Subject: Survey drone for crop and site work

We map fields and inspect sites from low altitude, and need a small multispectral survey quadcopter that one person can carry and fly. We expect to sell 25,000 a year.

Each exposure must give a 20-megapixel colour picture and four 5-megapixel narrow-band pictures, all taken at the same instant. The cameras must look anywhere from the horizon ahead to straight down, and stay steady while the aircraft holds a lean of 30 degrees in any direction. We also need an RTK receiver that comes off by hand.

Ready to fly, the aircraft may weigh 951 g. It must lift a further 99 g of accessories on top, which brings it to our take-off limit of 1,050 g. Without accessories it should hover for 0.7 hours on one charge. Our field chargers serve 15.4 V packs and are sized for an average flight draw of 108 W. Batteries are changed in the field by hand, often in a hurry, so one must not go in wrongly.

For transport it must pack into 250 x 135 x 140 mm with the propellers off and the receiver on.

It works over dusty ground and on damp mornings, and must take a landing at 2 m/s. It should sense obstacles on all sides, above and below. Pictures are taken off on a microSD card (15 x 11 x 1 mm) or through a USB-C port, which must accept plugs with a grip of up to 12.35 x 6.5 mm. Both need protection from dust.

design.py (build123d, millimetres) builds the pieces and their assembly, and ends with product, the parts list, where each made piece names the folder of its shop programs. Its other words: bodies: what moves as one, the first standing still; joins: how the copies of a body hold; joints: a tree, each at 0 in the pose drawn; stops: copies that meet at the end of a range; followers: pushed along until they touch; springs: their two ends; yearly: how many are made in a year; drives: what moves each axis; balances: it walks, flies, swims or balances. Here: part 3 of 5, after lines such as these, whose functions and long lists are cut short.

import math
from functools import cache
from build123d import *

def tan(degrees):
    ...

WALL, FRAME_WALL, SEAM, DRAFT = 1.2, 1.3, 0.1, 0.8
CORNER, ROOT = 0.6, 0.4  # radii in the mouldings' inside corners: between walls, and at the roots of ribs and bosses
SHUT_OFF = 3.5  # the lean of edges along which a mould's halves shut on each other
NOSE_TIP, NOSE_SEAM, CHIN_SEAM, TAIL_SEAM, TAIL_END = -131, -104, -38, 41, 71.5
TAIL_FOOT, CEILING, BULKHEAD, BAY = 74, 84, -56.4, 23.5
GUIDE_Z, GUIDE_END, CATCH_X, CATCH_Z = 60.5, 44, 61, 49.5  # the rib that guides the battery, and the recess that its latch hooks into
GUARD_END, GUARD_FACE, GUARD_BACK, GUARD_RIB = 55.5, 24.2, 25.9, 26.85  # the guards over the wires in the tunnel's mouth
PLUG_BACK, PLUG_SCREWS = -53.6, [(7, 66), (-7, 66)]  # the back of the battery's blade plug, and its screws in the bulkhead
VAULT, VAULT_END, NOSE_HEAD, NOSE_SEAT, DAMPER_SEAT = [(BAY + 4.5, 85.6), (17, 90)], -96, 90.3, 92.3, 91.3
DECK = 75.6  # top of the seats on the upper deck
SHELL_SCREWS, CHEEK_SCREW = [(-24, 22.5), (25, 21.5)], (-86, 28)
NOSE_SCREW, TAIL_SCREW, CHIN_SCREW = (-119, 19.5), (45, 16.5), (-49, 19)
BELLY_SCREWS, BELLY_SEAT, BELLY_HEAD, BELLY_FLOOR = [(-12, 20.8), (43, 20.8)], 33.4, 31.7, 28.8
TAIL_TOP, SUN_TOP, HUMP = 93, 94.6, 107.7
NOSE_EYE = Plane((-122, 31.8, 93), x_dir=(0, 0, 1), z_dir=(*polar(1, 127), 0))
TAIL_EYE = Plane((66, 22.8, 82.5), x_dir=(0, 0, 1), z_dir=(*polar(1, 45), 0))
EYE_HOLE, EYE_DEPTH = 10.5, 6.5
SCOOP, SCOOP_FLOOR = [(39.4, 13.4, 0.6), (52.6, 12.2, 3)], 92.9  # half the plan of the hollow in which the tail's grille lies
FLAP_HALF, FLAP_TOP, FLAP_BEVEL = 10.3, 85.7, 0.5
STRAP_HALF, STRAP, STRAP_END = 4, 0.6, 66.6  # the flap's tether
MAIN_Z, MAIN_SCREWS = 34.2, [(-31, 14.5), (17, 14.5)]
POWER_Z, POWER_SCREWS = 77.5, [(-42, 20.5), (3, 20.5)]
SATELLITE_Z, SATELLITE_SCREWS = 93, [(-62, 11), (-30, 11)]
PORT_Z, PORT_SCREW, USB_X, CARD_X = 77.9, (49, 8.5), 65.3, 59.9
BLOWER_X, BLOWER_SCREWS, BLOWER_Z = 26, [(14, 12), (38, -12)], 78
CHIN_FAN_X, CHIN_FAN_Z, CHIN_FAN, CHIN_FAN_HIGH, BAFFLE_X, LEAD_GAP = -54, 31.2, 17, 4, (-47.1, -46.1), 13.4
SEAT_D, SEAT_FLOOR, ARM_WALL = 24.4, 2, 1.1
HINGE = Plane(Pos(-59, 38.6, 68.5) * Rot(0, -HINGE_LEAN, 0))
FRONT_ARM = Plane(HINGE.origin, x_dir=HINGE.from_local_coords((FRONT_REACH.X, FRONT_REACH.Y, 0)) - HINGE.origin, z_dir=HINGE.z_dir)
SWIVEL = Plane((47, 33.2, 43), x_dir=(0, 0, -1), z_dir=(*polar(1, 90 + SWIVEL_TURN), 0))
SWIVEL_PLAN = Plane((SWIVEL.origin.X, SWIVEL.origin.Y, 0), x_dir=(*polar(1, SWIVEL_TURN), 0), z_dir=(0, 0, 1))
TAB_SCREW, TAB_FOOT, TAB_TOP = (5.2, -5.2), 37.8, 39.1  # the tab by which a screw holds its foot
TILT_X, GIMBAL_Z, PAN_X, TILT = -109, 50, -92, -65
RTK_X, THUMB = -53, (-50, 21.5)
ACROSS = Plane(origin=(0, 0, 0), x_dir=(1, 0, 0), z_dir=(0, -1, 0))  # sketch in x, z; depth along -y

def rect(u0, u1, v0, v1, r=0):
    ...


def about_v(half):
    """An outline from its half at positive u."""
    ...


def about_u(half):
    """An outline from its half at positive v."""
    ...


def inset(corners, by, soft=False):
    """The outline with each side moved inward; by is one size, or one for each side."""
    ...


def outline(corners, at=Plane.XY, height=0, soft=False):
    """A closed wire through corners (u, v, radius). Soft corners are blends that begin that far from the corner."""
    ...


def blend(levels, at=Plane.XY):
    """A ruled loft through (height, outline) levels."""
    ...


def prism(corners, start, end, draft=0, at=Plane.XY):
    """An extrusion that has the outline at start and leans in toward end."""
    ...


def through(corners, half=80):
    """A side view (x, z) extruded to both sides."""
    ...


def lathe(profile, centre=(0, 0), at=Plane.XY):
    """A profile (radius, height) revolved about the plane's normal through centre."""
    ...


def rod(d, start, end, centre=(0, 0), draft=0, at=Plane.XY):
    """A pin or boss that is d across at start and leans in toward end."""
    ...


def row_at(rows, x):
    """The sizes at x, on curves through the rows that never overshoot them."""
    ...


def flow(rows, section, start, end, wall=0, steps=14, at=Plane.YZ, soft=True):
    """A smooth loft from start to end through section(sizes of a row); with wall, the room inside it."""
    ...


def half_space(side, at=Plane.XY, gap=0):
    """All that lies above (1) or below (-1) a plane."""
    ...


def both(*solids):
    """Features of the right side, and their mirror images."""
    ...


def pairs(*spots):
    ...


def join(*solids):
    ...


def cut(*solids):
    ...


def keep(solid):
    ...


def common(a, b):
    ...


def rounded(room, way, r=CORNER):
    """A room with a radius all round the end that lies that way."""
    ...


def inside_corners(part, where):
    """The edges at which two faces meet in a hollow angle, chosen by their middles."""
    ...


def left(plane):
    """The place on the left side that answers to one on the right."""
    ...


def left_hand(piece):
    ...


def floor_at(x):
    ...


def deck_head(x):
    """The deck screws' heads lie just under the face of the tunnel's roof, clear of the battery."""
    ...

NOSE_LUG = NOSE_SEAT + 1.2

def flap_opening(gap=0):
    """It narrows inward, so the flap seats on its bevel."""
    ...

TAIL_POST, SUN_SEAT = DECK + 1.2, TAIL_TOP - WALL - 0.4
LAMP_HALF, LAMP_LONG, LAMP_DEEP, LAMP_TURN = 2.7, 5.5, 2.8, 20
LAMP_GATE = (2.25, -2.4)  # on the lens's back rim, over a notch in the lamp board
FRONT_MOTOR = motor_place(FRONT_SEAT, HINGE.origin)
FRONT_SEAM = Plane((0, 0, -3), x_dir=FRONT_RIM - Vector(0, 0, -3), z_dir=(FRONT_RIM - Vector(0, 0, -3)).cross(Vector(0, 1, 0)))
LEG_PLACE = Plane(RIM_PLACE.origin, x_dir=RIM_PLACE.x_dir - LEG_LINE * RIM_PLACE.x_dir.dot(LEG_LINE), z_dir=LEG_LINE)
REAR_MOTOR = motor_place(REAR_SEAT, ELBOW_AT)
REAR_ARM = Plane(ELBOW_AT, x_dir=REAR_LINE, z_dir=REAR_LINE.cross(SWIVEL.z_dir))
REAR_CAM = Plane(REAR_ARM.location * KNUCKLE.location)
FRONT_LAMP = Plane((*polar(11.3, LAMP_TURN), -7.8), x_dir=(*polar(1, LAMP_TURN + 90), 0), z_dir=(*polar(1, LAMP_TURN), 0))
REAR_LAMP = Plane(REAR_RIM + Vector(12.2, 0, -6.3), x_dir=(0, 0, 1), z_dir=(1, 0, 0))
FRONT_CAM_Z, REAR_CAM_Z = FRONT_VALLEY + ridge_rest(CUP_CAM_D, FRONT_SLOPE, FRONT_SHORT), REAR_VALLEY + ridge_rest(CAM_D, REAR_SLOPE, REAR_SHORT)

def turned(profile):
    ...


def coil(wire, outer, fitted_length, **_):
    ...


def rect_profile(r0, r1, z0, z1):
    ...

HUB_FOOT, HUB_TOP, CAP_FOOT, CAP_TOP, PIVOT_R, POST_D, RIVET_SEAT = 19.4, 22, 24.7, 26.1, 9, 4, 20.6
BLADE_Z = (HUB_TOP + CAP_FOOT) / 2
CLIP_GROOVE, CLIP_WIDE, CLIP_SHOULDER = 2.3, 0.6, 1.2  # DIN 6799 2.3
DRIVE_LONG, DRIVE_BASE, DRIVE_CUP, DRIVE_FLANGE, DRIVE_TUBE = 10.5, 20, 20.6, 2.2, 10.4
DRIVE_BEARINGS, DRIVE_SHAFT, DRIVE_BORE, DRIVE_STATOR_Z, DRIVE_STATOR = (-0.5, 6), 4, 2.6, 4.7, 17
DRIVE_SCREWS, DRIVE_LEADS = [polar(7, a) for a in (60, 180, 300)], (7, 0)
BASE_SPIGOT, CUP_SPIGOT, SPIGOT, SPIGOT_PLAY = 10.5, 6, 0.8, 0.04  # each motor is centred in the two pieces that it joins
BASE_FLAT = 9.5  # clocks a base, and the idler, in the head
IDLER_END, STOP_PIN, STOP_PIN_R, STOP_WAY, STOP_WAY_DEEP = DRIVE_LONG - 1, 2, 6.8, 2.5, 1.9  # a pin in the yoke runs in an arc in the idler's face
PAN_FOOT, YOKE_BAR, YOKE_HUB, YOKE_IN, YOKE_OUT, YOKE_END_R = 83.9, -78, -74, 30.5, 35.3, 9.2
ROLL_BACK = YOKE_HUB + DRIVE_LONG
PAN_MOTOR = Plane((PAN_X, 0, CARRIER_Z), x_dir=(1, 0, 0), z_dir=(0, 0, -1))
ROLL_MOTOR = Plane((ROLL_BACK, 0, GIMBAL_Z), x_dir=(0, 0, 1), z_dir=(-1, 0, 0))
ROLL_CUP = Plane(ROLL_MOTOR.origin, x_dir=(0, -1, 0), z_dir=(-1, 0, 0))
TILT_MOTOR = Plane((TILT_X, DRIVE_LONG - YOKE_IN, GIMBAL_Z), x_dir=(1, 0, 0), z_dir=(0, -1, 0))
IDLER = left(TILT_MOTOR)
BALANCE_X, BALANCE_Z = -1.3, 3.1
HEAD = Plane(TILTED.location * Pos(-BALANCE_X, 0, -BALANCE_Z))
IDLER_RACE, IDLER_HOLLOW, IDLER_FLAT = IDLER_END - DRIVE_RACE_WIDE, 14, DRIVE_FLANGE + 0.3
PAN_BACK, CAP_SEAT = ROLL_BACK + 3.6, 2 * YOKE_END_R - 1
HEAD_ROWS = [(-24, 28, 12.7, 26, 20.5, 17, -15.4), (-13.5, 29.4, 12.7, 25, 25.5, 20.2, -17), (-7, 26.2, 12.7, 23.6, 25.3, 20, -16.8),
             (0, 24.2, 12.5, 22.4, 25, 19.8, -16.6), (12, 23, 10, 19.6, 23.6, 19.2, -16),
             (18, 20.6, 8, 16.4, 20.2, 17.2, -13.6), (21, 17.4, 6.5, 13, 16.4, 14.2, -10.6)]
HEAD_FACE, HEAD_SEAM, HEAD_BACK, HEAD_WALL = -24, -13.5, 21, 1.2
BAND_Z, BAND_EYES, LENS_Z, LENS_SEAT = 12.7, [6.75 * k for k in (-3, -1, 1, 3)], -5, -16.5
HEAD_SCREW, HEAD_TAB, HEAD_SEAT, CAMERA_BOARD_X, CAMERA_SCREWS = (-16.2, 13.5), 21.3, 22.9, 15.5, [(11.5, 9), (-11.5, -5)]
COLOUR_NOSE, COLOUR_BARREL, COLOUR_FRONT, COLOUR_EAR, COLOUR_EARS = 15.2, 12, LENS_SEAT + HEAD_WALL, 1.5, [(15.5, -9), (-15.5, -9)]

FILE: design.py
COLOUR_SEAT = COLOUR_FRONT + COLOUR_BARREL
# Each band camera's barrel is bonded in a tube, and its square body lies between two ribs
BAND_SEAT, BAND_BARREL, BAND_BODY, BAND_TUBE = HEAD_FACE + 1.7, 10.4, 10.6, 3.9


def head_section(w, zw, wt, zt, wb, zb):
    return about_v([(wb, zb, 4.5), (w - 0.6, zw - 9, 3.6), (w, zw + 2.4, 2), (wt, zt, min(0.4 * (zt - zw), 5))])


@cache
def head_body(side, wall=0):
    """The front (-1) or the rear (1) of the head, up to the seam; with wall, the room inside it, run on just past the seam."""
    if side > 0:
        rows = [(x - 0.85 * wall * (x > 0), *sizes) for x, *sizes in HEAD_ROWS[1:]]
        return flow(rows, head_section, HEAD_SEAM - 0.01 * bool(wall), HEAD_BACK - wall, wall, 14)
    face = through([(HEAD_FACE + wall, 30), (HEAD_FACE + wall, 5.6), (HEAD_FACE + 6 + wall, -19), (0, -19), (0, 30)])
    return common(flow(HEAD_ROWS[:2], head_section, HEAD_FACE - 0.1, HEAD_SEAM + 0.01 * bool(wall), wall, 4), face)


def lens_hood(grow=0):
    return blend([(LENS_SEAT + grow, inset(rect(-11, 11, LENS_Z - 6.4, LENS_Z + 6.4, 1), -grow)),
                  (HEAD_FACE - 1, inset(rect(-16.6, 16.6, LENS_Z - 9.6, LENS_Z + 9.2, 1.5), -grow))], Plane.YZ)


def band_seat(gap=0):
    return rect(-26.3 + gap, 26.3 - gap, BAND_Z - 5.9 + gap, BAND_Z + 5.9 - gap, 5.8 - gap)


def head_face_wells():
    return [lens_hood(), prism(band_seat(), HEAD_FACE + 0.6, HEAD_FACE - 1, at=Plane.YZ),
            *(rod(9.6, HEAD_FACE + 3, HEAD_FACE - 1, (y, BAND_Z), -3, Plane.YZ) for y in BAND_EYES),
            prism(rect(-9.4, 9.4, LENS_Z - 5.4, LENS_Z + 5.4, 2), COLOUR_FRONT, LENS_SEAT - 1, at=Plane.YZ)]


def head_screw_wells():
    return [lathe([(0, HEAD_TAB - 0.3), (0.9, HEAD_TAB - 0.3), (0.95, HEAD_SEAT), (1.7, HEAD_SEAT), (1.9, 28), (0, 28)], spot) for spot in pairs(HEAD_SCREW)]


def camera_mounts():
    """The pilot, the four tubes and the five ribs, which stand on the inside of the face."""
    pitch = BAND_EYES[1] - BAND_EYES[0]
    half = (pitch - BAND_BODY) / 2 - 0.07
    ribs = [prism(rect(y - half, y + half, BAND_Z - 4, BAND_Z + 4, 0.3), BAND_SEAT + 6.5, HEAD_FACE, -1, Plane.YZ) for y in (pitch * (k - 2) for k in range(5))]
    return [rod(COLOUR_NOSE + 2.2, COLOUR_FRONT + 1.7, HEAD_FACE, (0, LENS_Z), -3, Plane.YZ) - lens_hood(0.5), *ribs,
            *(rod(BAND_BARREL + 2.3, BAND_SEAT + BAND_TUBE, HEAD_FACE, (y, BAND_Z), -3, Plane.YZ) for y in BAND_EYES)]


def camera_seats():
    return [rod(COLOUR_NOSE + 0.04, COLOUR_FRONT - 0.1, HEAD_SEAM, (0, LENS_Z), -1, Plane.YZ),
            *(rod(BAND_BARREL + 0.04, BAND_SEAT, BAND_SEAT + BAND_TUBE + 0.1, (y, BAND_Z), -0.6, Plane.YZ) for y in BAND_EYES)]


@cache
def head_front_casting():
    x, y = HEAD_SCREW
    with BuildPart() as front:
        join(head_body(-1))
        cut(head_body(-1, HEAD_WALL))
        inner = head_body(-1, 0.5)
        join(common(lens_hood(HEAD_WALL), inner), common(prism(band_seat(-1), BAND_SEAT, HEAD_FACE, at=Plane.YZ), inner))
        join(*(common(mount, inner) for mount in camera_mounts()))
        join(*(common(rod(3.4, COLOUR_SEAT, HEAD_FACE, spot, -1.5, Plane.YZ), inner + half_space(1, Plane.YZ.offset(HEAD_SEAM - 1))) for spot in COLOUR_EARS))
        join(*both(common(blend([(HEAD_SEAM, rect(y - 2.2, y + 2.2, HEAD_TAB + 0.1, 27)), (-21, rect(y - 2.6, y + 2.6, HEAD_TAB - 0.1, 27))], Plane.YZ),
                          inner)))
        cut(*head_face_wells(), *head_screw_wells())
        cut(*camera_seats())
    return front.part


def make_head_front():
    x = COLOUR_SEAT
    with BuildPart() as front:
        join(head_front_casting())
        cut(*(lathe([(0, x + 1), (0.8, x + 1), (0.8, x - 3), (0.625, x - 3), (0.625, x - 4), (0, x - 4.35)], spot, Plane.YZ) for spot in COLOUR_EARS))
    return front.part


SEAT_Y, SEAT_PLAY, SEAT_STOCK = YOKE_IN - DRIVE_LONG, 0.015, 0.3
SEAT_BOSS = 12.3  # radius of the wall ahead of each seat
RIGHT_SEAT = Plane(origin=(BALANCE_X, 0, BALANCE_Z), x_dir=(1, 0, 0), z_dir=(0, 1, 0))


def motor_pocket():
    """The right side's seat for the idler, as cast; the motor's is its mirror image."""
    y, r = SEAT_Y + SEAT_STOCK, BASE_FLAT - 0.2
    return lathe([(0, SEAT_Y - 2.6), (8.7, SEAT_Y - 2.6), (8.7, y), (r, y), (r, SEAT_Y + DRIVE_FLANGE), (10.7, SEAT_Y + DRIVE_FLANGE), (11.3, YOKE_IN),
                  (0, YOKE_IN)], at=RIGHT_SEAT)


def milled_seat():
    """Both seats are milled on one axis, each with a flat."""
    return common(rod(DRIVE_BASE + 2 * SEAT_PLAY, SEAT_Y, SEAT_Y + 3, at=RIGHT_SEAT), through(rect(-20, BALANCE_X + BASE_FLAT + SEAT_PLAY, -20, 20)))


def head_room(wall):
    """The rear half's hollow, narrowed beside the two seats."""
    y, x, z = YOKE_IN - DRIVE_LONG - 1, BALANCE_X, BALANCE_Z
    pad = blend([(HEAD_SEAM - 1, rect(y + 0.2, 35, z - 11.5, z + 11.5)), (HEAD_BACK, rect(y - 0.9, 35, z - 12.4, z + 12.4))], Plane.YZ)
    nose = through(rect(x - SEAT_BOSS, 2 * HEAD_BACK, z - SEAT_BOSS, z + SEAT_BOSS, SEAT_BOSS - 0.3))
    return head_body(1, wall) - both(common(pad, nose))


@cache
def head_rear_casting():
    x, y = HEAD_SCREW
    with BuildPart() as rear:
        join(head_body(1))
        cut(head_room(HEAD_WALL))
        # tongues for the two screws, and bosses for the camera board
        for side in (1, -1):
            join(blend([(x - 2.2, rect(side * y - 1.8, side * y + 1.8, HEAD_TAB - 2.4, HEAD_TAB - 0.1)),
                        (HEAD_SEAM + 0.2, rect(side * y - 1.9, side * y + 1.9, HEAD_TAB - 2.55, HEAD_TAB + 0.05))], Plane.YZ))
            join(common(blend([(HEAD_SEAM, rect(side * y - 1.9, side * y + 1.9, HEAD_TAB - 2.55, 27)),
                               (HEAD_BACK, rect(side * y - 2.6, side * y + 2.6, HEAD_TAB - 3.3, 27))], Plane.YZ), head_body(1, 0.5)))
        join(*(common(rod(3.8, CAMERA_BOARD_X, HEAD_BACK, spot, -3, Plane.YZ), head_body(1, 0.5)) for spot in CAMERA_SCREWS))
        cut(*both(motor_pocket()))
    return rear.part


def make_head_rear():
    with BuildPart() as rear:
        join(head_rear_casting())
        cut(*both(milled_seat()))
        cut(*(rod(1.6, HEAD_TAB - 3, HEAD_TAB + 0.5, spot) for spot in pairs(HEAD_SCREW)))
        cut(*(lathe([(0, CAMERA_BOARD_X - 1), (0.65, CAMERA_BOARD_X - 1), (0.65, CAMERA_BOARD_X + 3.5), (0, CAMERA_BOARD_X + 3.9)], spot, Plane.YZ)
              for spot in CAMERA_SCREWS))
    return rear.part

# A plate on the head's back wall offsets the band cameras. The camera board's two bosses stand in its notches and place it
WEIGHT_WIDE, WEIGHT_HIGH, WEIGHT_THICK, WEIGHT_NOTCH, WEIGHT_CORNER = 26, 18, 2, 2.3, 1.2
WEIGHT_Z = sum(z for _, z in CAMERA_SCREWS) / 2


def balance_weight_outline():
    u, v, r = WEIGHT_WIDE / 2, WEIGHT_HIGH / 2, WEIGHT_CORNER
    y, z = CAMERA_SCREWS[0][0] - WEIGHT_NOTCH, CAMERA_SCREWS[0][1] - WEIGHT_Z - WEIGHT_NOTCH
    half = [(u, -v, r), (u, z, r), (y, z, WEIGHT_NOTCH), (y, v, r)]
    return [*half, *((-a, -b, radius) for a, b, radius in half)]


def make_balance_weight():
    with BuildPart() as weight:
        extrude(Face(outline(balance_weight_outline())), WEIGHT_THICK, dir=(0, 0, 1))
    return weight.part


# ---------------------------------------------------------------- battery

PACK_FRONT, PACK_BACK, PACK_END, PACK_HALF, PACK_FOOT, PACK_TOP, PACK_WALL = -49, 56, 72, 24, 39.1, 72.5, 1
PACK_MID = (PACK_FOOT + PACK_TOP) / 2
PACK_PLAN = about_u([(PACK_FRONT, PACK_HALF - 3, 1.8), (PACK_FRONT + 6, PACK_HALF, 1.8), (PACK_BACK, PACK_HALF, 1.6)])
CELL, CELL_FRONT = (95, 44.4, 7.2), -41  # 2.6 is free over the stack, for 9 % of swelling
CELL_END, CELL_LEVELS = CELL_FRONT + CELL[0], [PACK_FOOT + PACK_WALL + (k + 0.5) * CELL[2] for k in range(4)]
PROBE_Z = CELL_LEVELS[2]  # the thermistor lies on the end of the third cell
# Every other cell lies on its back, and copper links of 5 mm2 are welded over the folded tabs. The lowest cell's plus is the pack's
TAB_Y, TAB_WIDE, TAB_HIGH, TAB_OUT, LINK, TAP_HOLE = 8, 10, 4, 1, 0.5, 0.8
LINKS = [(TAB_Y if k % 2 else -TAB_Y, z + CELL[2] / 2) for k, z in enumerate(CELL_LEVELS[:3])]
SOCKET_HALF, SOCKET_HIGH, RUNNER_TOP, SKID_Y = 11, 3.4, 72.9, 12.2
SOCKET_EAR, SOCKET_EAR_X = 14, (PACK_FRONT + 1.1, PACK_FRONT + 3.5)  # its ears lie between the front wall and a rib of each half
RIM_HALF, RIM_FOOT, RIM_TOP, LIP = PACK_HALF + 0.1, 38.3, 73.6, 1.2  # the flat face on which the cap is welded, and the lips that reach into it
KEY_X, KEY_Y, KEY_HIGH = (-42.5, -24), 24.8, 1.2  # the rib on the right side, which lets the battery in one way up only
CAP_WALL, CAP_CORNER, CAP_FLANGE, LATCH_BACK, LATCH_SPRING_AT, SPRING_RIB = 1.2, 2, 26.6, 21.4, (62.4, 66), 16.4
LATCH_PIVOT, LATCH_SWING = 71, 5  # each latch rocks about its top edge; the swing draws its hook in by 1.9 mm
LATCH_SPRING = dict(wire=0.5, outer=3.8, active_coils=6, free_length=12.6, fitted_length=9)  # 9 N as fitted
BUTTON_Z, GAUGE_Z, GAUGE, PACK_BOARD_X, PACK_SCREWS = 49.5, 56.5, [3 * k - 4.5 for k in range(4)], 66.5, [(11.6, 66.5), (-11.6, 47.5)]


def pack_body(side, wall=0):
    """The upper (1) or lower (-1) half of the case. Its tapered nose finds the way between the guards."""
    plan, high = inset(PACK_PLAN, wall), PACK_TOP - PACK_MID - wall
    return blend([(PACK_MID, plan), (PACK_MID + side * (high - 1), inset(plan, 0.2)), (PACK_MID + side * high, inset(plan, 0.2 + (0.4 if wall else 0.9)))])


def pack_room(side):
    plan = [(x, y, 1.2) for x, y, _ in inset(PACK_PLAN, PACK_WALL)]
    return rounded(blend([(PACK_MID, plan), (PACK_MID + side * (PACK_TOP - PACK_MID - PACK_WALL), inset(plan, 0.2))]), (0, 0, side), PACK_WALL / 2)


def pack_notches(side):
    """Half of the socket's opening in the front wall, and half of the leads' window in the rear wall."""
    notches = (PACK_FRONT, SOCKET_HALF + 0.35, SOCKET_HIGH, SHUT_OFF), (PACK_BACK, 22.3 if side > 0 else 14.5, PACK_TOP - PACK_MID - PACK_WALL, 1)
    return [prism(rect(x - 2, x + 2, -half, half), PACK_MID - side, PACK_MID + side * high, lean) for x, half, high, lean in notches]


def case_rim(side):
    """Half of the flange at the rear, on whose flat face the cap is welded."""
    edge = RIM_TOP if side > 0 else RIM_FOOT
    rim = lambda less: about_v([(RIM_HALF - less, PACK_MID), (RIM_HALF - 0.2 - less, edge - side * less, 1.8)])
    return blend([(PACK_BACK - 2.6, rim(1.4)), (PACK_BACK - 1, rim(0)), (PACK_BACK, rim(0))], Plane.YZ)


def case_lip(side):
    face, half = (RIM_TOP - CAP_WALL - 0.05, 19.5) if side > 0 else (RIM_FOOT + CAP_WALL + 0.12, 22.7)
    return prism(rect(-half, half, face - side * PACK_WALL, face, 0.3), PACK_BACK, PACK_BACK + LIP, at=Plane.YZ)


def socket_ribs(side):
    """The right ear's pocket: a rib behind it, out to the side wall, and a tie to the front wall."""
    root, back, tie = PACK_MID + side * (PACK_TOP - PACK_MID - 0.5), SOCKET_EAR_X[1] + 0.05, SOCKET_EAR + ROOT
    ribs = rect(back, back + PACK_WALL, SOCKET_HALF + 0.2, PACK_HALF), rect(PACK_FRONT, back + 0.4, tie, tie + PACK_WALL)
    return [common(prism(rib, PACK_MID, root, -0.5), pack_body(side, 0.5)) for rib in ribs]


def case_half(side):
    with BuildPart() as half:
        join(pack_body(side), case_rim(side))
        cut(pack_room(side))
        join(*both(*socket_ribs(side)))
        fillet(inside_corners(half.part, lambda middle: middle.X < 0), ROOT)
        cut(*pack_notches(side))
        join(case_lip(side))
    return half.part


def make_case_top():
    """Two runners under the tunnel's roof keep the socket in line with the blades. The mould's gate lies on a flat beside the seam."""
    runner = [(-47, PACK_TOP - 0.5), (-47, PACK_TOP), (-45, RUNNER_TOP), (-34, RUNNER_TOP), (-32, PACK_TOP), (-32, PACK_TOP - 0.5)]
    with BuildPart() as top:
        join(case_half(1), *both(common(through(runner), prism(rect(-50, -30, 10, 10.9), PACK_TOP - 0.5, PACK_TOP + 3, 1))))
        join(prism(rect(-2.5, 2.5, PACK_HALF - 0.6, RIM_HALF), PACK_MID, PACK_MID + 1))
    return top.part


def make_case_bottom():
    """It slides and rests on two skids, which follow the tunnel's floor. Ribs on its sides centre the cells, and their ends locate the upper half."""
    inner, (start, end) = PACK_HALF - PACK_WALL, (PACK_FRONT + 9, PACK_BACK - 1.5)
    skid = [(start - 3, PACK_FOOT + 0.5), (start - 3, PACK_FOOT), *((x, floor_at(x) + 0.02) for x in (start, end)), (end, PACK_FOOT + 0.5)]
    with BuildPart() as bottom:
        join(case_half(-1), prism(rect(*KEY_X, PACK_HALF - 0.6, KEY_Y), PACK_MID, PACK_MID - KEY_HIGH))
        join(*both(common(through(skid), prism(rect(-60, 60, SKID_Y - 0.5, SKID_Y + 0.5), PACK_FOOT + 0.5, PACK_FOOT - 3, 1))))
        for x in (-35, 5, 45):
            join(*both(prism(rect(x - 0.4, x + 0.4, inner - 0.4, inner + 0.3), PACK_MID, PACK_FOOT + PACK_WALL - 0.1, -0.5),
                       prism(rect(x - 0.4, x + 0.4, inner - 0.4, inner - 0.05), PACK_MID, PACK_MID + 1)))
    return bottom.part


def pack_cap_rows(wall):
    return [(PACK_BACK, RIM_HALF, RIM_FOOT, RIM_TOP), (67.5 - wall / 2, PACK_HALF - 0.05, 39.2, 73.4), (PACK_END - wall, 19.8 + wall * 0.6, 44 - wall * 0.6, 73.3)]


def pack_cap_body(wall=0):
    return blend([(x, inset(rect(-half, half, foot, top, CAP_CORNER), wall)) for x, half, foot, top in pack_cap_rows(wall)], Plane.YZ)


def pack_cap_room():
    """Its side view and its plan, with one radius in all corners."""
    rows, r = pack_cap_rows(CAP_WALL), CAP_CORNER - CAP_WALL
    side = [*((x, foot + CAP_WALL) for x, _, foot, _ in rows), *((x, top - CAP_WALL) for x, _, _, top in rows[::-2])]
    plan = about_u([(x, half - CAP_WALL) for x, half, _, _ in rows])
    heart = common(through(inset(side, [r] * 4 + [-r])), prism(inset(plan, [r] * 5 + [-r]), 30, 80)).solid()
    return heart.offset_3d([], r)


KEY_Z, HOOK_Z = (62.4, 69.6), (CATCH_Z - 1.5, CATCH_Z + 1.5)


def pack_cap_wells():
    """The button's hole and the four holes of the charge lamps."""
    return [rod(7.1, PACK_END - 3, PACK_END + 1, (0, BUTTON_Z), at=Plane.YZ), *(rod(1.4, PACK_END - 3, PACK_END + 1, (y, GAUGE_Z), at=Plane.YZ) for y in GAUGE)]


def latch_notches():
    return both(*(prism(rect(21.2, 27.8, z0 - 0.3, z1 + 0.15), end, PACK_BACK - 1, -3, Plane.YZ) for (z0, z1), end in ((KEY_Z, 66.8), (HOOK_Z, CATCH_X + 0.1))))


def make_pack_cap():
    with BuildPart() as cap:
        # the flange centres the battery in the tunnel's mouth and closes it
        join(pack_cap_body(), *both(prism(rect(PACK_HALF - 0.6, CAP_FLANGE, 39.6, 72.4, 0.5), PACK_BACK, PACK_BACK + 1.2, 2, Plane.YZ)))
        cut(pack_cap_room())
        # seats of the latch springs, stops and fulcrums of the latches, bosses of the board
        stop, fulcrum = LATCH_BACK - (LATCH_PIVOT - 54) * tan(LATCH_SWING), LATCH_BACK - 0.15
        ribs = [prism(rect(SPRING_RIB - 1.3, SPRING_RIB, 63, 73), 59.5, PACK_END, -DRAFT, Plane.YZ),
                prism(rect(stop - 1.3, stop - 0.1, 54, 60), 58, PACK_END, -DRAFT, Plane.YZ),
                prism(rect(fulcrum - 1.2, fulcrum, LATCH_PIVOT - 0.6, 73), 57, PACK_END, -0.5, Plane.YZ)]
        join(*(common(rib, pack_cap_body(0.5)) for rib in both(*ribs)), *(rod(3.4, PACK_BOARD_X, PACK_END - 0.6, spot, -1, Plane.YZ) for spot in PACK_SCREWS))
        fillet(inside_corners(cap.part, lambda middle: abs(middle.Y) < SPRING_RIB + 1 or abs(middle.Y) < LATCH_BACK and middle.Z < KEY_Z[0]), ROOT)
        cut(*pack_cap_wells(), *latch_notches(), *(rod(1.35, PACK_BOARD_X - 0.5, PACK_BOARD_X + 3.8, spot, DRAFT, Plane.YZ) for spot in PACK_SCREWS))
    return cap.part


LATCH_FACE = PACK_HALF - CAP_WALL - 0.1


def make_latch_right():
    """A lever with the key near its top edge and the hook at its foot. The hook's ramp lets the battery in; its square back keeps it there."""
    front = PACK_BACK + 0.2
    with BuildPart() as latch:
        join(prism(rect(front, 66.5, CATCH_Z - 2.6, LATCH_PIVOT + 0.4, 1), -LATCH_BACK, -LATCH_FACE, at=ACROSS))
        join(common(prism(rect(front, 66.5, *KEY_Z, 1), -LATCH_FACE, -27, 1, ACROSS),
                    prism([(front - 1, 20), (68, 20), (68, 25.5), (66, 26.8), (59.5, 26.8), (58, 24.2), (front - 1, 24.2)], 50, 75)))
        join(common(prism(rect(front, CATCH_X - 0.05, *HOOK_Z), -LATCH_FACE, -29, DRAFT, ACROSS),
                    prism([(front - 1, 20), (63, 20), (63, 28.3), (CATCH_X - 0.9, 28.3), (front - 1, 25.8)], 40, 75)))
        cut(rod(4.2, -LATCH_BACK + 0.5, -SPRING_RIB - LATCH_SPRING["fitted_length"] - 0.05, LATCH_SPRING_AT, 1, ACROSS))
    return latch.part


def make_latch_left():
    return left_hand(make_latch_right())


def make_latch_spring():
    return coil(**LATCH_SPRING)


def make_cell_link():
    """The tap's wire is soldered into its hole."""
    with BuildPart() as link:
        with BuildSketch():
            RectangleRounded(TAB_WIDE, CELL[2] + TAB_HIGH, 1)
            Circle(TAP_HOLE / 2, mode=Mode.SUBTRACT)
        extrude(amount=LINK)
    return link.part


def make_power_key():
    """A soft key; z = 0 is the cap's outer face. Its skirt stands on the board, and its stem 0.3 over the switch."""
    foot = PACK_BOARD_X - PACK_END
    return turned([(0, 0.2), (3.1, 0.2), (3.58, -0.2), (3.58, -CAP_WALL), (4.4, -CAP_WALL), (4.3, foot), (3.3, foot), (2.7, -0.7), (1.1, -0.7),
                   (1, foot + 2.35), (0, foot + 2.35)])


# ---------------------------------------------------------------- RTK module, about its own axis; z = 0 is the top of the hump

RTK_D, RTK_TOP, RTK_BASE, RTK_NECK, RTK_DRUM, RTK_BOARD_Z = 35, 139.6 - HUMP, 4, 28.5, 12.5, 5.2
RTK_MOUTH, RTK_SPIGOT = RTK_NECK - 3.2, RTK_BASE - 1
# Two pegs place the board in the neck, and two keys the neck in the base, so the plug lies within 0.1 of its place between the thumb screws
RTK_PEGS, RTK_PEG, RTK_KEY, RTK_KEY_END, RTK_PLAY = pairs((0, 10.6)), 1.5, 2, 13.5, 0.02
HELIX_D, HELIX_HIGH = 24, 18
RTK_THUMB = (THUMB[0] - RTK_X, THUMB[1])
RTK_PLAN = about_u([(-24, 9, 8), (-10, 19, 12), (RTK_THUMB[0], 26.6, 4.4), (13, 18, 10), (21, 9, 8)])
# Each thumb screw is captive: its M2.5 thread is turned through a tapped lip in the base, and its neck then runs free in it
THUMB_SEAT, THUMB_LIP, THUMB_THREAD, THUMB_NECK = 5, 1.2, (-3.8, -0.4), 1.9


def rtk_base_body(wall=0):
    return prism(inset(RTK_PLAN, wall), -0.01 * bool(wall), RTK_BASE - wall, 14)


def rtk_base_moulding():
    with BuildPart() as base:
        join(rtk_base_body())
        cut(rtk_base_body(WALL))
        join(*(lathe([(0, 0), (3.2, 0), (3.3, RTK_BASE - WALL / 2), (3.2, THUMB_SEAT), (0, THUMB_SEAT)], spot) for spot in pairs(RTK_THUMB)))
        fillet(inside_corners(base.part, lambda middle: abs(middle.Z - RTK_BASE + WALL) < 0.01), CORNER)
        cut(rod(RTK_MOUTH, RTK_BASE - 2, RTK_BASE + 1), slab(2 * RTK_KEY_END + 0.2, RTK_KEY + 2 * RTK_PLAY, RTK_BASE - 2, RTK_BASE + 1))
        cut(*(rod(3, -1, THUMB_SEAT - THUMB_LIP, spot, 0.8) for spot in pairs(RTK_THUMB)))
    return base.part


def make_rtk_base():
    with BuildPart() as base:
        join(rtk_base_moulding())
        cut(*(rod(2.5, 0, THUMB_SEAT + 1, spot) for spot in pairs(RTK_THUMB)))
    return base.part


def make_rtk_neck():
    """A keyed spigot below and a tongue above locate it for welding."""
    r, low, high = RTK_NECK / 2, RTK_MOUTH / 2 - RTK_PLAY, RTK_D / 2 - WALL - 0.07
    with BuildPart() as neck:
        join(lathe([(0, RTK_BASE), (low - 1, RTK_BASE, ROOT), (low - 1, RTK_SPIGOT), (low, RTK_SPIGOT), (low, RTK_BASE), (r - 0.2, RTK_BASE),
                    (r, RTK_DRUM - 3.4, CORNER), (RTK_D / 2, RTK_DRUM - 0.6), (RTK_D / 2, RTK_DRUM),
                    (high, RTK_DRUM), (high, RTK_DRUM + 0.9), (high - 0.9, RTK_DRUM + 0.9), (high - 0.9, RTK_DRUM - 0.7, CORNER),
                    (r - 1.1, RTK_DRUM - 2.7, CORNER + WALL), (r - 1.2, RTK_BOARD_Z, 0.5), (0, RTK_BOARD_Z)]))
        with BuildSketch(Plane.XY.offset(RTK_SPIGOT)):
            Rectangle(2 * RTK_KEY_END, RTK_KEY)
            Circle(low - 0.5, mode=Mode.SUBTRACT)
        extrude(amount=RTK_BASE - RTK_SPIGOT)
        with BuildSketch(Plane.XY.offset(RTK_BOARD_Z)):
            with Locations(*RTK_PEGS):
                Circle(RTK_PEG / 2 - RTK_PLAY)
        extrude(amount=BOARD + 0.3)
        with BuildSketch(Plane.XY.offset(RTK_BASE)):
            RectangleRounded(7, 10, 1)
        extrude(amount=WALL, mode=Mode.SUBTRACT)
    return neck.part


def make_rtk_drum():
    r = RTK_D / 2
    with BuildPart() as drum:
        join(lathe([(r - WALL, RTK_DRUM), (r, RTK_DRUM), (r - 0.4, RTK_TOP, 1.6), (0, RTK_TOP), (0, RTK_TOP - WALL), (r - 0.4 - WALL, RTK_TOP - WALL, 0.5)]))
    return drum.part


def thumb_screw_profile(neck=True):
    (tip, end), r = THUMB_THREAD, THUMB_NECK / 2
    shank = [(1.25, end), (r, end), (r, THUMB_SEAT)] if neck else [(1.25, THUMB_SEAT)]
    return [(0, tip), (0.95, tip), (1.25, tip + 0.3), *shank, (2.6, THUMB_SEAT), (3.2, THUMB_SEAT + 0.6), (3.2, THUMB_SEAT + 6), (2.7, THUMB_SEAT + 6.5),
            (0, THUMB_SEAT + 6.5)]


def make_thumb_screw():
    return turned(thumb_screw_profile())


# ---------------------------------------------------------------- small pieces of the hull

def make_eye_bezel():
    """z = 0 is the outer face of the cover."""
    return turned([(4.2, -1.2), (EYE_HOLE / 2 - 0.04, -1.2), (EYE_HOLE / 2 - 0.04, 0.15), (6.7, 0.15), (6.7, 1.1), (6.1, 1.7), (5.1, 1.7), (4.2, 1)])


def eye_pad(eye, foot):
    """The upright that a fisheye is bonded to."""
    at = Plane((eye.origin.X, eye.origin.Y, 0), x_dir=eye.z_dir, z_dir=(0, 0, 1))
    return prism(rect(-EYE_DEPTH - 1.6, -EYE_DEPTH + 0.04, -3.4, 3.4), foot, eye.origin.Z + 3, 1, at)


@cache
def nose_bracket_casting():
    x, y = NOSE_SCREW
    with BuildPart() as bracket:
        join(prism(about_u([(x - 2.8, 22.8, 1), (-119.9, 24.4), (-115.2, 27.9, 0.4), (-113.6, 25.8, 0.6), (x + 2.8, 21.5, 2)]), NOSE_SEAT, NOSE_LUG))
        join(*both(eye_pad(NOSE_EYE, NOSE_SEAT)))
    return bracket.part


def make_nose_bracket():
    with BuildPart() as bracket:
        join(nose_bracket_casting())
        cut(*(rod(2.2, NOSE_SEAT, NOSE_LUG, spot) for spot in pairs(NOSE_SCREW)))
    return bracket.part


BRIDGE_TOP = FLAP_TOP - STRAP - 0.15


def tail_bridge():
    """In plan. It passes over the port board, so that bracket and cameras lift off with the cover; its tongue keeps the flap's tether in."""
    return about_u([(58.2, 14.6), (62.8, 14.6), (62.8, STRAP_HALF + 4, 1), (69.6, STRAP_HALF + 1, 1)])


@cache
def tail_bracket_casting():
    x, y = TAIL_SCREW
    with BuildPart() as bracket:
        foot = prism([(x - 2.8, y - 2.4, 2), (63, y - 2.4), (63.6, 15.6, 0.4), (58.8, 20.4, 0.6), (x + 0.8, y + 2.9, 0.6),
                      (x + 0.8, GUARD_BACK - 0.1, 0.6), (x - 2.8, GUARD_BACK - 0.1, 1.5)], DECK, TAIL_POST)
        leg = blend([(DECK, rect(58, 63, y - 2.4, 15.7)), (BRIDGE_TOP, rect(58.2, 62.8, y - 2.4 - (BRIDGE_TOP - DECK) * tan(SHUT_OFF), 15.5))])
        join(*both(foot, leg, eye_pad(TAIL_EYE, DECK)), prism(tail_bridge(), BRIDGE_TOP - 1, BRIDGE_TOP))
    return bracket.part


def make_tail_bracket():
    with BuildPart() as bracket:
        join(tail_bracket_casting())
        cut(*(rod(2.2, DECK, TAIL_POST, spot) for spot in pairs(TAIL_SCREW)))
    return bracket.part


def make_port_flap():
    """It fills the tail's opening and snaps behind its sides. A fingernail in the notch draws it out on its thin tether, which then bends up,
    clear of a USB-C plug's 12.35 x 6.5 grip. The tether's head is caught behind the cover, over the tail bracket."""
    face = lambda back: through([(60, 60), (TAIL_END + 0.4 - back, 60), (TAIL_END - 0.6 - back, 100), (60, 100)])
    top = FLAP_TOP - 0.05
    with BuildPart() as flap:
        join(common(flap_opening(0.05), face(0)))
        cut(face(1.3))
        join(*both(common(prism(rect(FLAP_HALF - 2.4, FLAP_HALF + 0.5, DECK + 0.2, 82.5, 0.8), 68, 72, at=Plane.YZ), face(1.25) - face(2.3))))
        join(prism(rect(-STRAP_HALF, STRAP_HALF, top - STRAP, top), STRAP_END - 0.1, TAIL_END - 0.6, at=Plane.YZ),
             prism(rect(-STRAP_HALF - 1.5, STRAP_HALF + 1.5, top - STRAP, top + 1.8, 0.4), STRAP_END - 1.6, STRAP_END, at=Plane.YZ))
        keep(through(rect(60, 80, TAIL_FOOT + 0.1, 100)))
        cut(prism([(-6.5, 73), (6.5, 73), (5, 75.6, 0.6), (-5, 75.6, 0.6)], 69, 73, at=Plane.YZ))
    return flap.part


def make_sun_diffuser():
    """z = 0 is the top of the tail's mound."""
    with BuildPart() as diffuser:
        with BuildSketch(Plane.XY.offset(-2)):
            RectangleRounded(4.56, 9.16, 2.18)
        extrude(amount=2.3)
        fillet(diffuser.edges().group_by(Axis.Z)[-1], 0.3)
    return diffuser.part


SINK_FRONT, SINK_LONG, SINK_HALF, SINK_FOOT, SINK_HIGH, SINK_FINS = -26, 26, 12.5, 79.9, 9, 8


def sink_section():
    """The two outer fins end under the duct's corners."""
    pitch = (2 * SINK_HALF - 1) / (SINK_FINS - 1)
    fins = [(SINK_HALF - k * pitch, SINK_HIGH - CORNER * (k in (0, SINK_FINS - 1))) for k in range(SINK_FINS)]
    teeth = [p for y, high in fins for p in ((y, 1.5), (y, high), (y - 1, high), (y - 1, 1.5))]
    return [(-SINK_HALF, 0), (SINK_HALF, 0), *teeth[1:-1]]


def make_heat_sink():
    with BuildPart() as sink:
        with BuildSketch(Plane.YZ):
            Polygon(*sink_section(), align=None)
        extrude(amount=SINK_LONG)
    return sink.part


DUCT_WALL, DUCT_TOP, BLOWER_HALF, BLOWER_HIGH = 1.2, SINK_FOOT + SINK_HIGH, 15, 7
DUCT_FOOT, INLET, OUTLET, STACK_END = POWER_Z + 1.1, BLOWER_X - BLOWER_HALF - 0.1, BLOWER_X + BLOWER_HALF + 0.1, 51.6
# in plan, inside: over the heat sink and the blower's eye, and from the blower's mouth up to the tail's grille
HOOD_PLAN = about_u([(SINK_FRONT - 2, SINK_HALF + 0.25), (SINK_FRONT + SINK_LONG + 0.3, SINK_HALF + 0.25), (INLET, 9.7), (OUTLET - DUCT_WALL - 0.2, 9.7)])
STACK_PLAN = about_u([(OUTLET, 12.2), (STACK_END, 12.2, 2)])
# its lower edge, which steps over the blower
DUCT_LINE = [(SINK_FRONT, DUCT_FOOT), (INLET - 0.4, DUCT_FOOT), (INLET, BLOWER_Z + BLOWER_HIGH), (OUTLET + 0.3, BLOWER_Z + BLOWER_HIGH),
             (OUTLET + 0.7, PORT_Z + 1.1), (56, PORT_Z + 1.1)]


def duct_rooms(wall=0):
    return [prism(inset(HOOD_PLAN, -wall), DUCT_FOOT - 1, DUCT_TOP + wall, DRAFT), prism(inset(STACK_PLAN, -wall), DUCT_FOOT - 1, 97, DRAFT)]


def duct_zone():
    top = SCOOP_FLOOR - WALL - 0.2
    return through([*DUCT_LINE, (56, 91), (46, top), (SINK_FRONT + (top - DUCT_FOOT) * tan(SHUT_OFF), top)], 20)


def make_air_duct():
    """All that the blower draws comes through the fins, and all that it blows leaves by the grille. The two boards are its floor."""
    with BuildPart() as duct:
        join(*duct_rooms(DUCT_WALL))
        fillet(inside_corners(duct.part, lambda middle: abs(middle.Y) < 1), CORNER)
        hood, stack = duct_rooms()
        cut(rounded(hood, (0, 0, 1)), stack)
        keep(duct_zone())
    return duct.part


# ---------------------------------------------------------------- circuit boards

BOARD, THIN_BOARD, BOARD_HOLE = 1, 0.8, 1.8
PROCESSOR_X, PROCESSOR, PROCESSOR_HIGH = 5, 10, 1.2
DRIVERS, DRIVER, DRIVER_HIGH = pairs((-19.5, 6.5), (-6.5, 6.5)), 5, 1
PACK_BOARD = Plane((PACK_BOARD_X - BOARD, 0, 0), x_dir=(0, 1, 0), z_dir=(1, 0, 0))
CAMERA_BOARD = Plane((CAMERA_BOARD_X, 0, 0), x_dir=(0, -1, 0), z_dir=(-1, 0, 0))
# where the leads end: sockets and solder holes
SATELLITE_SOCKET, PORT_SOCKET, POWER_SOCKET, BLOWER_SOCKET, CAMERA_SOCKET = (-50, 11.6), (55, 0), (-46.5, 0), (6, 0), (9, 3.6)
MAIN_SOCKETS = {"power": (-21, 14.2), "satellite": (-23.3, -14.2), "nose": (-11.1, -14.2), "port": (38.2, 0), "tail left": (31, -14.2), "tail right": (31, 14.2),
                "belly": (28.2, -8.8), "inertial": (38.2, 0), "hall": (-26.6, -5.6), "camera": (-26.6, 5.6), "pan": (-39.6, -7.6), "roll": (-39.6, 0),
                "tilt": (-39.6, 7.6), "blower": (-37.6, 14.2)}
AERIAL_SOCKETS = pairs((-1, 14), (5.8, 14))
CELL_PADS, OUTPUT_PADS = [(14.2, 44.9), (5.6, 67.2)], [(-8.4, 54.6), (-5.6, 67.2)]
TAP_PADS, DATA_PADS, PROBE_PADS = [(16.2, 57.4 + 1.8 * k) for k in range(3)], [(-16.2, 52), (-16.2, 53.8)], [(3.4, 60), (3.4, 61.8)]
COLOUR_SOCKET, BAND_SOCKETS = (1, -6.6), [(7.2, 12.2), (7.2, 7.8), (-3.6, 7.8), (-3.6, 12.2)]
HELIX_PAD, PLUG_PINS, PLUG_FEET = (-10.2, -3.4), [1.4 * (k - 2.5) for k in range(6)], 2.3
PHASE_Y, LAMP_PADS, BLADE_X = 15.5, pairs((-35, 17), (-4, 21)), -51.5
HALL_BORE, HALL_D, HALL_GAP, HALL_PAD, HALL_R = DRIVE_TUBE + 0.1, 18.8, 3.4, 28, 8.3


def board(corners, screws=(), thickness=BOARD):
    with BuildPart() as laminate:
        extrude(Face(outline(corners)), thickness, dir=(0, 0, 1))
        if screws:
            with Locations(*((x, y, thickness) for x, y in screws)):
                Hole(BOARD_HOLE / 2)
    return laminate.part


def make_main_board():
    return board(rect(-43.4, 41, -17.2, 17.2, 2), pairs(*MAIN_SCREWS))


def make_power_board():
    x, y = SHELL_SCREWS[0]
    notch = [(x - 3.2, 24, 0.6), (x - 3.2, y - 3.2, 2), (x + 3.2, y - 3.2, 2), (x + 3.2, 24, 0.6)]
    return board(about_u([(-54, 15.5, 1), (-46, 15.5, 1), (-46, 24, 2), *notch, (9, 24, 2), (9, 14, 1), (INLET - 0.1, 12, 1)]), pairs(*POWER_SCREWS))


def make_satellite_board():
    return board(rect(-66, -26, -14.5, 14.5, 3), pairs(*SATELLITE_SCREWS))


def make_port_board():
    return board(rect(OUTLET + 0.2, 69, -13.5, 13.5, 1), pairs(PORT_SCREW))


def make_pack_board():
    return board(about_v([(17.8, 42.5, 1.5), (17.8, 62.4, 1), (14.6, 62.4, 0.6), (14.6, 71, 1.5)]), PACK_SCREWS)


def make_camera_board():
    return board(rect(-15, 15, -9.5, 15, 2), [(-y, z) for y, z in CAMERA_SCREWS])


def make_lamp_board():
    with BuildPart() as laminate:
        add(board(rect(-LAMP_HALF + 0.1, LAMP_HALF - 0.1, -LAMP_LONG + 0.1, LAMP_LONG - 0.1, 2.2), thickness=THIN_BOARD))
        with Locations((LAMP_GATE[0] + 0.75, LAMP_GATE[1], THIN_BOARD)):
            Hole(1.25)
    return laminate.part


def make_hall_board():
    """An open ring round the motor's tube; the leads pass through its gap."""
    with BuildPart() as ring:
        with BuildSketch() as plan:
            Circle(HALL_D / 2)
            Circle(HALL_BORE / 2, mode=Mode.SUBTRACT)
            with Locations(DRIVE_LEADS):
                Rectangle(8, HALL_GAP, mode=Mode.SUBTRACT)
            fillet([v for v in plan.vertices() if abs(v.Y) > 1], 0.6)
        extrude(amount=THIN_BOARD)
    return ring.part


def make_rtk_board():
    with BuildPart() as disc:
        with BuildSketch():
            Circle(RTK_NECK / 2 - 1.7)
            with Locations(*RTK_PEGS):
                Circle(RTK_PEG / 2, mode=Mode.SUBTRACT)
        extrude(amount=BOARD)
    return disc.part


# ---------------------------------------------------------------- bought pieces, drawn to their outer sizes

def slab(long, wide, foot, top, r=0):
    with BuildPart() as part:
        extrude(Face(outline(rect(-long / 2, long / 2, -wide / 2, wide / 2, r), height=foot)), top - foot)
    return part.part


def pan_screw(d, length, head, high, point):
    """The head bears on z = 0; it has a cross recess."""
    with BuildPart() as screw:
        add(turned([(0, -length), (d / 2 - point[0], -length), (d / 2, point[1] - length), (d / 2, 0), (head / 2, 0), (head / 2, 0.45 * high),
                    (0.33 * head, high), (0, high)]))
        with BuildSketch(Plane.XY.offset(high)):
            Rectangle(0.56 * head, 0.14 * head)
            Rectangle(0.14 * head, 0.56 * head)
        extrude(amount=-0.6 * high, mode=Mode.SUBTRACT)
    return screw.part


def make_shell_screw():
    return pan_screw(2, 6, 3.8, 1.66, (0.8, 1.6))


def make_deck_screw():
    """Countersunk; the top of its head is at z = 0."""
    with BuildPart() as screw:
        add(turned([(0, -8), (0.1, -8), (1, -5.6), (1, -1), (2, 0), (0, 0)]))
        with BuildSketch():
            Rectangle(2.1, 0.5)
            Rectangle(0.5, 2.1)
        extrude(amount=-0.7, mode=Mode.SUBTRACT)
    return screw.part


def make_board_screw(length=5):
    return pan_screw(1.6, length, 3, 1.33, (0.65, 1.28))


def make_gimbal_screw(length=4):
    return pan_screw(1.6, length, 3.2, 1.3, (0.2, 0.2))


def make_plug_screw():
    return pan_screw(2, 6, 4, 1.6, (0.25, 0.25))


def make_stop_pin():
    r = STOP_PIN / 2
    return turned([(0, 0), (r - 0.2, 0), (r, 0.2), (r, 4.8), (r - 0.2, 5), (0, 5)])


def make_motor_screw(length=4):
    with BuildPart() as screw:
        add(turned([(0, -length), (0.75, -length), (1, 0.25 - length), (1, 0), (1.9, 0), (1.9, 1.8), (1.75, 2), (0, 2)]))
        with BuildSketch(Plane.XY.offset(2)):
            RegularPolygon(0.75, 6, major_radius=False)
        extrude(amount=-1.1, mode=Mode.SUBTRACT)
    return screw.part


def make_rivet():
    grip = CAP_TOP - RIVET_SEAT
    with BuildPart() as rivet:
        with BuildSketch(Plane.XZ):
            with BuildLine():
                RadiusArc((0, 1.2), (1.75, 0), 1.9)
                Polyline((1.75, 0), (1, 0), (1, -grip), (1.75, -grip))
                RadiusArc((1.75, -grip), (0, -grip - 1.2), 1.9)
                Line((0, -grip - 1.2), (0, 1.2))
            make_face()
        revolve(axis=Axis.Z)
    return rivet.part


def make_clip():
    with BuildPart() as clip:
        with BuildSketch():
            Circle(3)
            Circle(CLIP_GROOVE / 2, mode=Mode.SUBTRACT)
            Polygon((0, -0.97), (1, -0.97), (3.1, -1.5), (3.1, 1.5), (1, 0.97), (0, 0.97), align=None, mode=Mode.SUBTRACT)
        extrude(amount=CLIP_WIDE)
    return clip.part


def ring(bore, outer, high, foot=0):
    return turned(rect_profile(bore / 2, outer / 2, foot, foot + high))


CLAMP_X = 44


def wire_clamp(rows, foot, slot):
    """A foam plug that fills the upper half of an arm; its slot grips the wires."""
    half, high = (size - ARM_WALL for size in row_at(rows, CLAMP_X)[:2])
    with BuildPart() as clamp:
        join(prism(about_v([(half - 0.1, foot), (half - 0.1, 0.55 * high, 3), (0.6 * half, high, 2)]), -2, 2, at=Plane.YZ))
        cut(prism(slot, -3, 3, at=Plane.YZ))
    return clamp.part


def camera_module(body, deep, barrel, reach, bulge):
    """A square body behind z = 0, and a barrel with its front lens ahead of it."""
    r = barrel / 2
    with BuildPart() as module:
        add(slab(body, body, -deep, 0, 0.6))
        with BuildSketch(Plane.XZ):
            with BuildLine():
                Polyline((0, reach + bulge - 0.3), (0, 0), (r, 0), (r, reach), (r - 0.7, reach), (r - 0.7, reach - 0.3))
                SagittaArc((r - 0.7, reach - 0.3), (0, reach + bulge - 0.3), -0.22 * bulge)
            make_face()
        revolve(axis=Axis.Z)
    return module.part


FISHEYE_BODY = 2.4


def make_colour_camera():
    """It looks along z; the lens ends at z = 0."""
    r, (y, z) = COLOUR_NOSE / 2, COLOUR_EARS[0]
    with BuildPart() as camera:
        add(slab(27, 18, -26, -COLOUR_BARREL, 1))
        join(lathe([(0, -COLOUR_BARREL), (8.8, -COLOUR_BARREL), (8.8, -3), (r, -2), (r, 0), (4.6, 0), (4.2, -0.8), (0, -0.3)]))
        with BuildSketch(Plane.XY.offset(-COLOUR_BARREL)):
            with Locations((0, z - LENS_Z)):
                SlotCenterToCenter(2 * y, 3.8)
            with Locations((y, z - LENS_Z), (-y, z - LENS_Z)):
                Circle(0.9, mode=Mode.SUBTRACT)
        extrude(amount=-COLOUR_EAR)
    return camera.part


def make_band_camera():
    """It looks along z; its shoulder is at z = 0."""
    with BuildPart() as camera:
        add(slab(BAND_BODY, 10, -8, -4, 0.8))
        join(lathe([(0, -4), (BAND_BARREL / 2, -4), (BAND_BARREL / 2, 0), (4.6, 0), (4.6, 1), (3.4, 1), (3, 0.5), (0, 0.8)]))
    return camera.part


def make_band_window():
    with BuildPart() as window:
        extrude(Face(outline(band_seat(0.1))), 0.6)
    return window.part


def make_belly_module(window):
    """A module that fills its window in the belly plate, with a flange that lies on the inside."""
    floor = BELLY_FLOOR + 1.1
    with BuildPart() as module:
        join(prism(inset(window, 0.1), BELLY_FLOOR - 0.1, floor), prism(inset(window, -0.7), floor, floor + 2.6))
    return module.part


BLADE_YS, BLADE_TIP = [3.4 * (k - 2.5) for k in range(6)], PACK_FRONT + 5.5


def make_cell():
    """About its middle; the two folded tabs lie on its end."""
    long, wide, thick = CELL
    with BuildPart() as cell:
        add(slab(long, wide, -thick / 2, thick / 2, 1))
        with BuildSketch(Plane.YZ.offset(long / 2)):
            with Locations((TAB_Y, 0), (-TAB_Y, 0)):
                Rectangle(TAB_WIDE, TAB_HIGH)
        extrude(amount=TAB_OUT)
    return cell.part

def make_blade_plug():
    """Six blades on a tall housing, which is screwed to the bulkhead; their tails are soldered into the power board."""
    with BuildPart() as plug:
        join(prism(rect(PLUG_BACK, PACK_FRONT - 0.5, -SOCKET_HALF, SOCKET_HALF, 0.5), PACK_MID - 3.5, POWER_Z))
        join(*(prism([(PACK_FRONT - 1, PACK_MID - 2), (BLADE_TIP, PACK_MID - 2, 1), (BLADE_TIP, PACK_MID + 2, 1), (PACK_FRONT - 1, PACK_MID + 2)], y - 0.3,
                     y + 0.3, at=ACROSS) for y in BLADE_YS))
        cut(*(rod(2, PLUG_BACK, PACK_FRONT, spot, at=Plane.YZ) for spot in PLUG_SCREWS))
    return plug.part


def make_blade_socket():
    """Only its sprung contacts touch the blades; the slots have more play than the battery has in the tunnel."""
    high, x = SOCKET_HIGH - 0.7, PACK_FRONT + 3
    slot = about_u([(PACK_FRONT - 0.1, 1.1), (x - 2, 0.8), (x - 1, 0.8), (x, 0.31), (x + 0.5, 0.31), (x + 1, 0.8), (BLADE_TIP + 0.5, 0.8)])
    with BuildPart() as socket:
        join(prism(rect(PACK_FRONT, PACK_FRONT + 7, -SOCKET_HALF, SOCKET_HALF), PACK_MID - SOCKET_HIGH, PACK_MID + SOCKET_HIGH))
        join(prism(rect(*SOCKET_EAR_X, -SOCKET_EAR, SOCKET_EAR), PACK_MID - SOCKET_HIGH, PACK_MID + SOCKET_HIGH))
        cut(*(prism([(u, y + v) for u, v in slot], PACK_MID - high, PACK_MID + high) for y in BLADE_YS))
    return socket.part


def make_blower_case():
    """A 30 x 30 x 7 blower; it draws from above and blows aft."""
    ears = [(x - BLOWER_X, y) for x, y in BLOWER_SCREWS]
    with BuildPart() as case:
        add(slab(2 * BLOWER_HALF, 2 * BLOWER_HALF, 0, BLOWER_HIGH, 3))
        cut(rod(26, 0.8, 6.3), rod(19, 6, 8), prism(rect(0, 16, -6, 12.5), 0.8, 6.3), *(rod(1.8, -1, 2, spot) for spot in ears))
        cut(*(prism(rect(x * 0.83, x * 1.4, y * 0.83, y * 1.4, 1.5), 1, 8) for x, y in ears))
        join(rod(3, 0.5, 5.2))
    return case.part


def make_blower_wheel():
    with BuildPart() as wheel:
        add(turned([(0, 5.2), (1.53, 5.2), (1.53, 1.2), (12, 1.2), (12, 1.7), (5.5, 1.7), (5.5, 6), (0, 6)]))
        with BuildSketch(Plane.XY.offset(1.7)):
            with PolarLocations(9.8, 17):
                Rectangle(4, 0.5, rotation=25)
        extrude(amount=4.1)
    return wheel.part


def make_chin_blower_case():
    """A 17 x 17 x 4 blower; it draws from above and blows aft."""
    top = CHIN_FAN_HIGH - 0.4
    with BuildPart() as case:
        add(slab(CHIN_FAN, CHIN_FAN, 0, CHIN_FAN_HIGH, 1.5))
        cut(rod(15, 0.5, top), rod(10, top - 1, CHIN_FAN_HIGH + 1), prism(rect(0, CHIN_FAN, -4, 7.2), 0.5, top))
        join(rod(2, 0.3, 2.8))
    return case.part


def make_chin_blower_wheel():
    with BuildPart() as wheel:
        add(turned([(0, 2.8), (1.03, 2.8), (1.03, 0.8), (6.8, 0.8), (6.8, 1.1), (3.2, 1.1), (3.2, 3.3), (0, 3.3)]))
        with BuildSketch(Plane.XY.offset(1.1)):
            with PolarLocations(5.4, 13):
                Rectangle(2.4, 0.3, rotation=25)
        extrude(amount=2.2)
    return wheel.part


def make_usb_plug():
    """A USB-C plug that stands under its board; the shell is 8.25 x 2.4 and 6.65 long."""
    with BuildPart() as plug:
        join(slab(4, 9.4, -7.2, 0, 1.7), slab(2.4, 8.25, -13.85, -7.2, 1.15))
    return plug.part


def make_helix_antenna():
    """The helix stands on a disc with its feed network, band filters and amplifier; z = 0 is its top."""
    r, foot = HELIX_D / 2, -HELIX_HIGH
    return turned([(0, foot), (r, foot), (r, 0), (r - 1, 0), (r - 1, foot + 2), (0, foot + 2)])


def make_usb_socket(high=11.2):
    """An upright USB-C socket; its mouth is 8.34 x 2.56. The short one lies on the port board."""
    with BuildPart() as socket:
        add(slab(3.2, 8.95, 0, high, 1.5))
        cut(slab(2.56, 8.34, high - 6.3, high + 0.8, 1.2))
    return socket.part


USB_LONG, CARD_LONG, CARD_HIGH, CARD_DEEP = 7.4, 15, 1.8, 13.5


def make_card_socket():
    """A microSD socket that hangs under its board and opens along x. The end of the card stands out, just short of the board's edge."""
    mouth = CARD_LONG / 2
    with BuildPart() as socket:
        add(slab(CARD_LONG, 14, 0, CARD_HIGH))
        cut(prism(rect(mouth - CARD_DEEP, mouth + 1, -5.55, 5.55), 0.3, 1.4))
    return socket.part


# ---------------------------------------------------------------- places

def sides(plane):
    return [plane.location, left(plane).location]


def upward(spots, z):
    """Places of screws that go in from below."""
    return [Pos(x, y, z(x) if callable(z) else z) * Rot(180, 0, 0) for x, y in spots]


def downward(spots, z):
    return [Pos(x, y, z) for x, y in spots]


def on(frames, places):
    return [frame * place for frame in frames for place in places]


# front right, front left, rear right, rear left
MOTORS = [*sides(FRONT_MOTOR), *sides(REAR_MOTOR)]
CLOCKWISE, ANTICLOCKWISE = MOTORS[1:3], MOTORS[::3]
PIVOTS = [Rot(0, 0, turn) * Pos(PIVOT_R, 0, BLADE_Z) for turn in (0, 180)]
HINGES, FRONT_ARMS, LEGS, SWIVELS, REAR_ARMS = (sides(plane) for plane in (HINGE, FRONT_ARM, LEG_PLACE, SWIVEL, REAR_ARM))
CAMS = [*on(FRONT_ARMS, [Pos(0, 0, FRONT_CAM_Z)]), *on(sides(REAR_CAM), [Pos(0, 0, REAR_CAM_Z) * Rot(0, 0, 90)])]
CLAMPS = [at * Pos(CLAMP_X, 0, 0) * Rot(0, 0, turn) for arm in (Plane(FRONT_ARM.location * FRONT_SEAM.location), REAR_ARM)
          for at, turn in zip(sides(arm), (0, 180))]
LAMPS = [*sides(Plane(LEG_PLACE.location * FRONT_LAMP.location)), *sides(Plane(REAR_ARM.location * REAR_LAMP.location))]
EYES = [*sides(NOSE_EYE), *sides(TAIL_EYE)]
# pan, roll, tilt; the tilt motor's base turns with the head
DRIVES = [PAN_MOTOR.location, ROLL_MOTOR.location, TILT_MOTOR.location * Rot(0, 0, 180 - TILT)]
CUPS = [PAN_MOTOR.location, ROLL_CUP.location, TILT_MOTOR.location]
DRIVE_RACES = [*on(DRIVES, [Pos(0, 0, z) for z in DRIVE_BEARINGS]), IDLER.location * Pos(0, 0, IDLER_RACE)]
PIVOT_CAPS = [*on(sides(IDLER), [Pos(0, 0, DRIVE_LONG + YOKE_OUT - YOKE_IN)]), DRIVES[1] * upward([(0, 0)], ROLL_BACK - PAN_BACK)[0]]
# where the wire bundle passes through the pan arm and the yoke
BUNDLE_SLEEVES = on(CUPS, [Pos(0, 0, DRIVE_LONG + SPIGOT)])
FACING = HEAD.location * Plane(origin=(0, 0, 0), x_dir=(0, -1, 0), z_dir=(-1, 0, 0)).location  # z looks where the cameras do
RTK = Pos(RTK_X, 0, HUMP)
MAIN, POWER = Pos(0, 0, MAIN_Z) * Rot(180, 0, 0), Pos(0, 0, POWER_Z)
BLOWER, CHIN_BLOWER = Pos(BLOWER_X, 0, BLOWER_Z), Pos(CHIN_FAN_X, 0, CHIN_FAN_Z)
IMU_X, IMU_FOAM, PATCH_X, ANTENNA_AT = 29, 1, -39, (-83.5, 19.5)

SHELL_SCREW_PLACES = [*upward(pairs(CHEEK_SCREW), CEILING - 1.5), *upward(pairs(*BELLY_SCREWS, CHIN_SCREW), BELLY_HEAD),
                      *upward(pairs(tuple(SWIVEL_PLAN.from_local_coords(TAB_SCREW))[:2]), TAB_FOOT)]
DECK_SCREW_PLACES = [*upward(pairs(*SHELL_SCREWS, TAIL_SCREW), deck_head), *upward(pairs(NOSE_SCREW), NOSE_HEAD)]
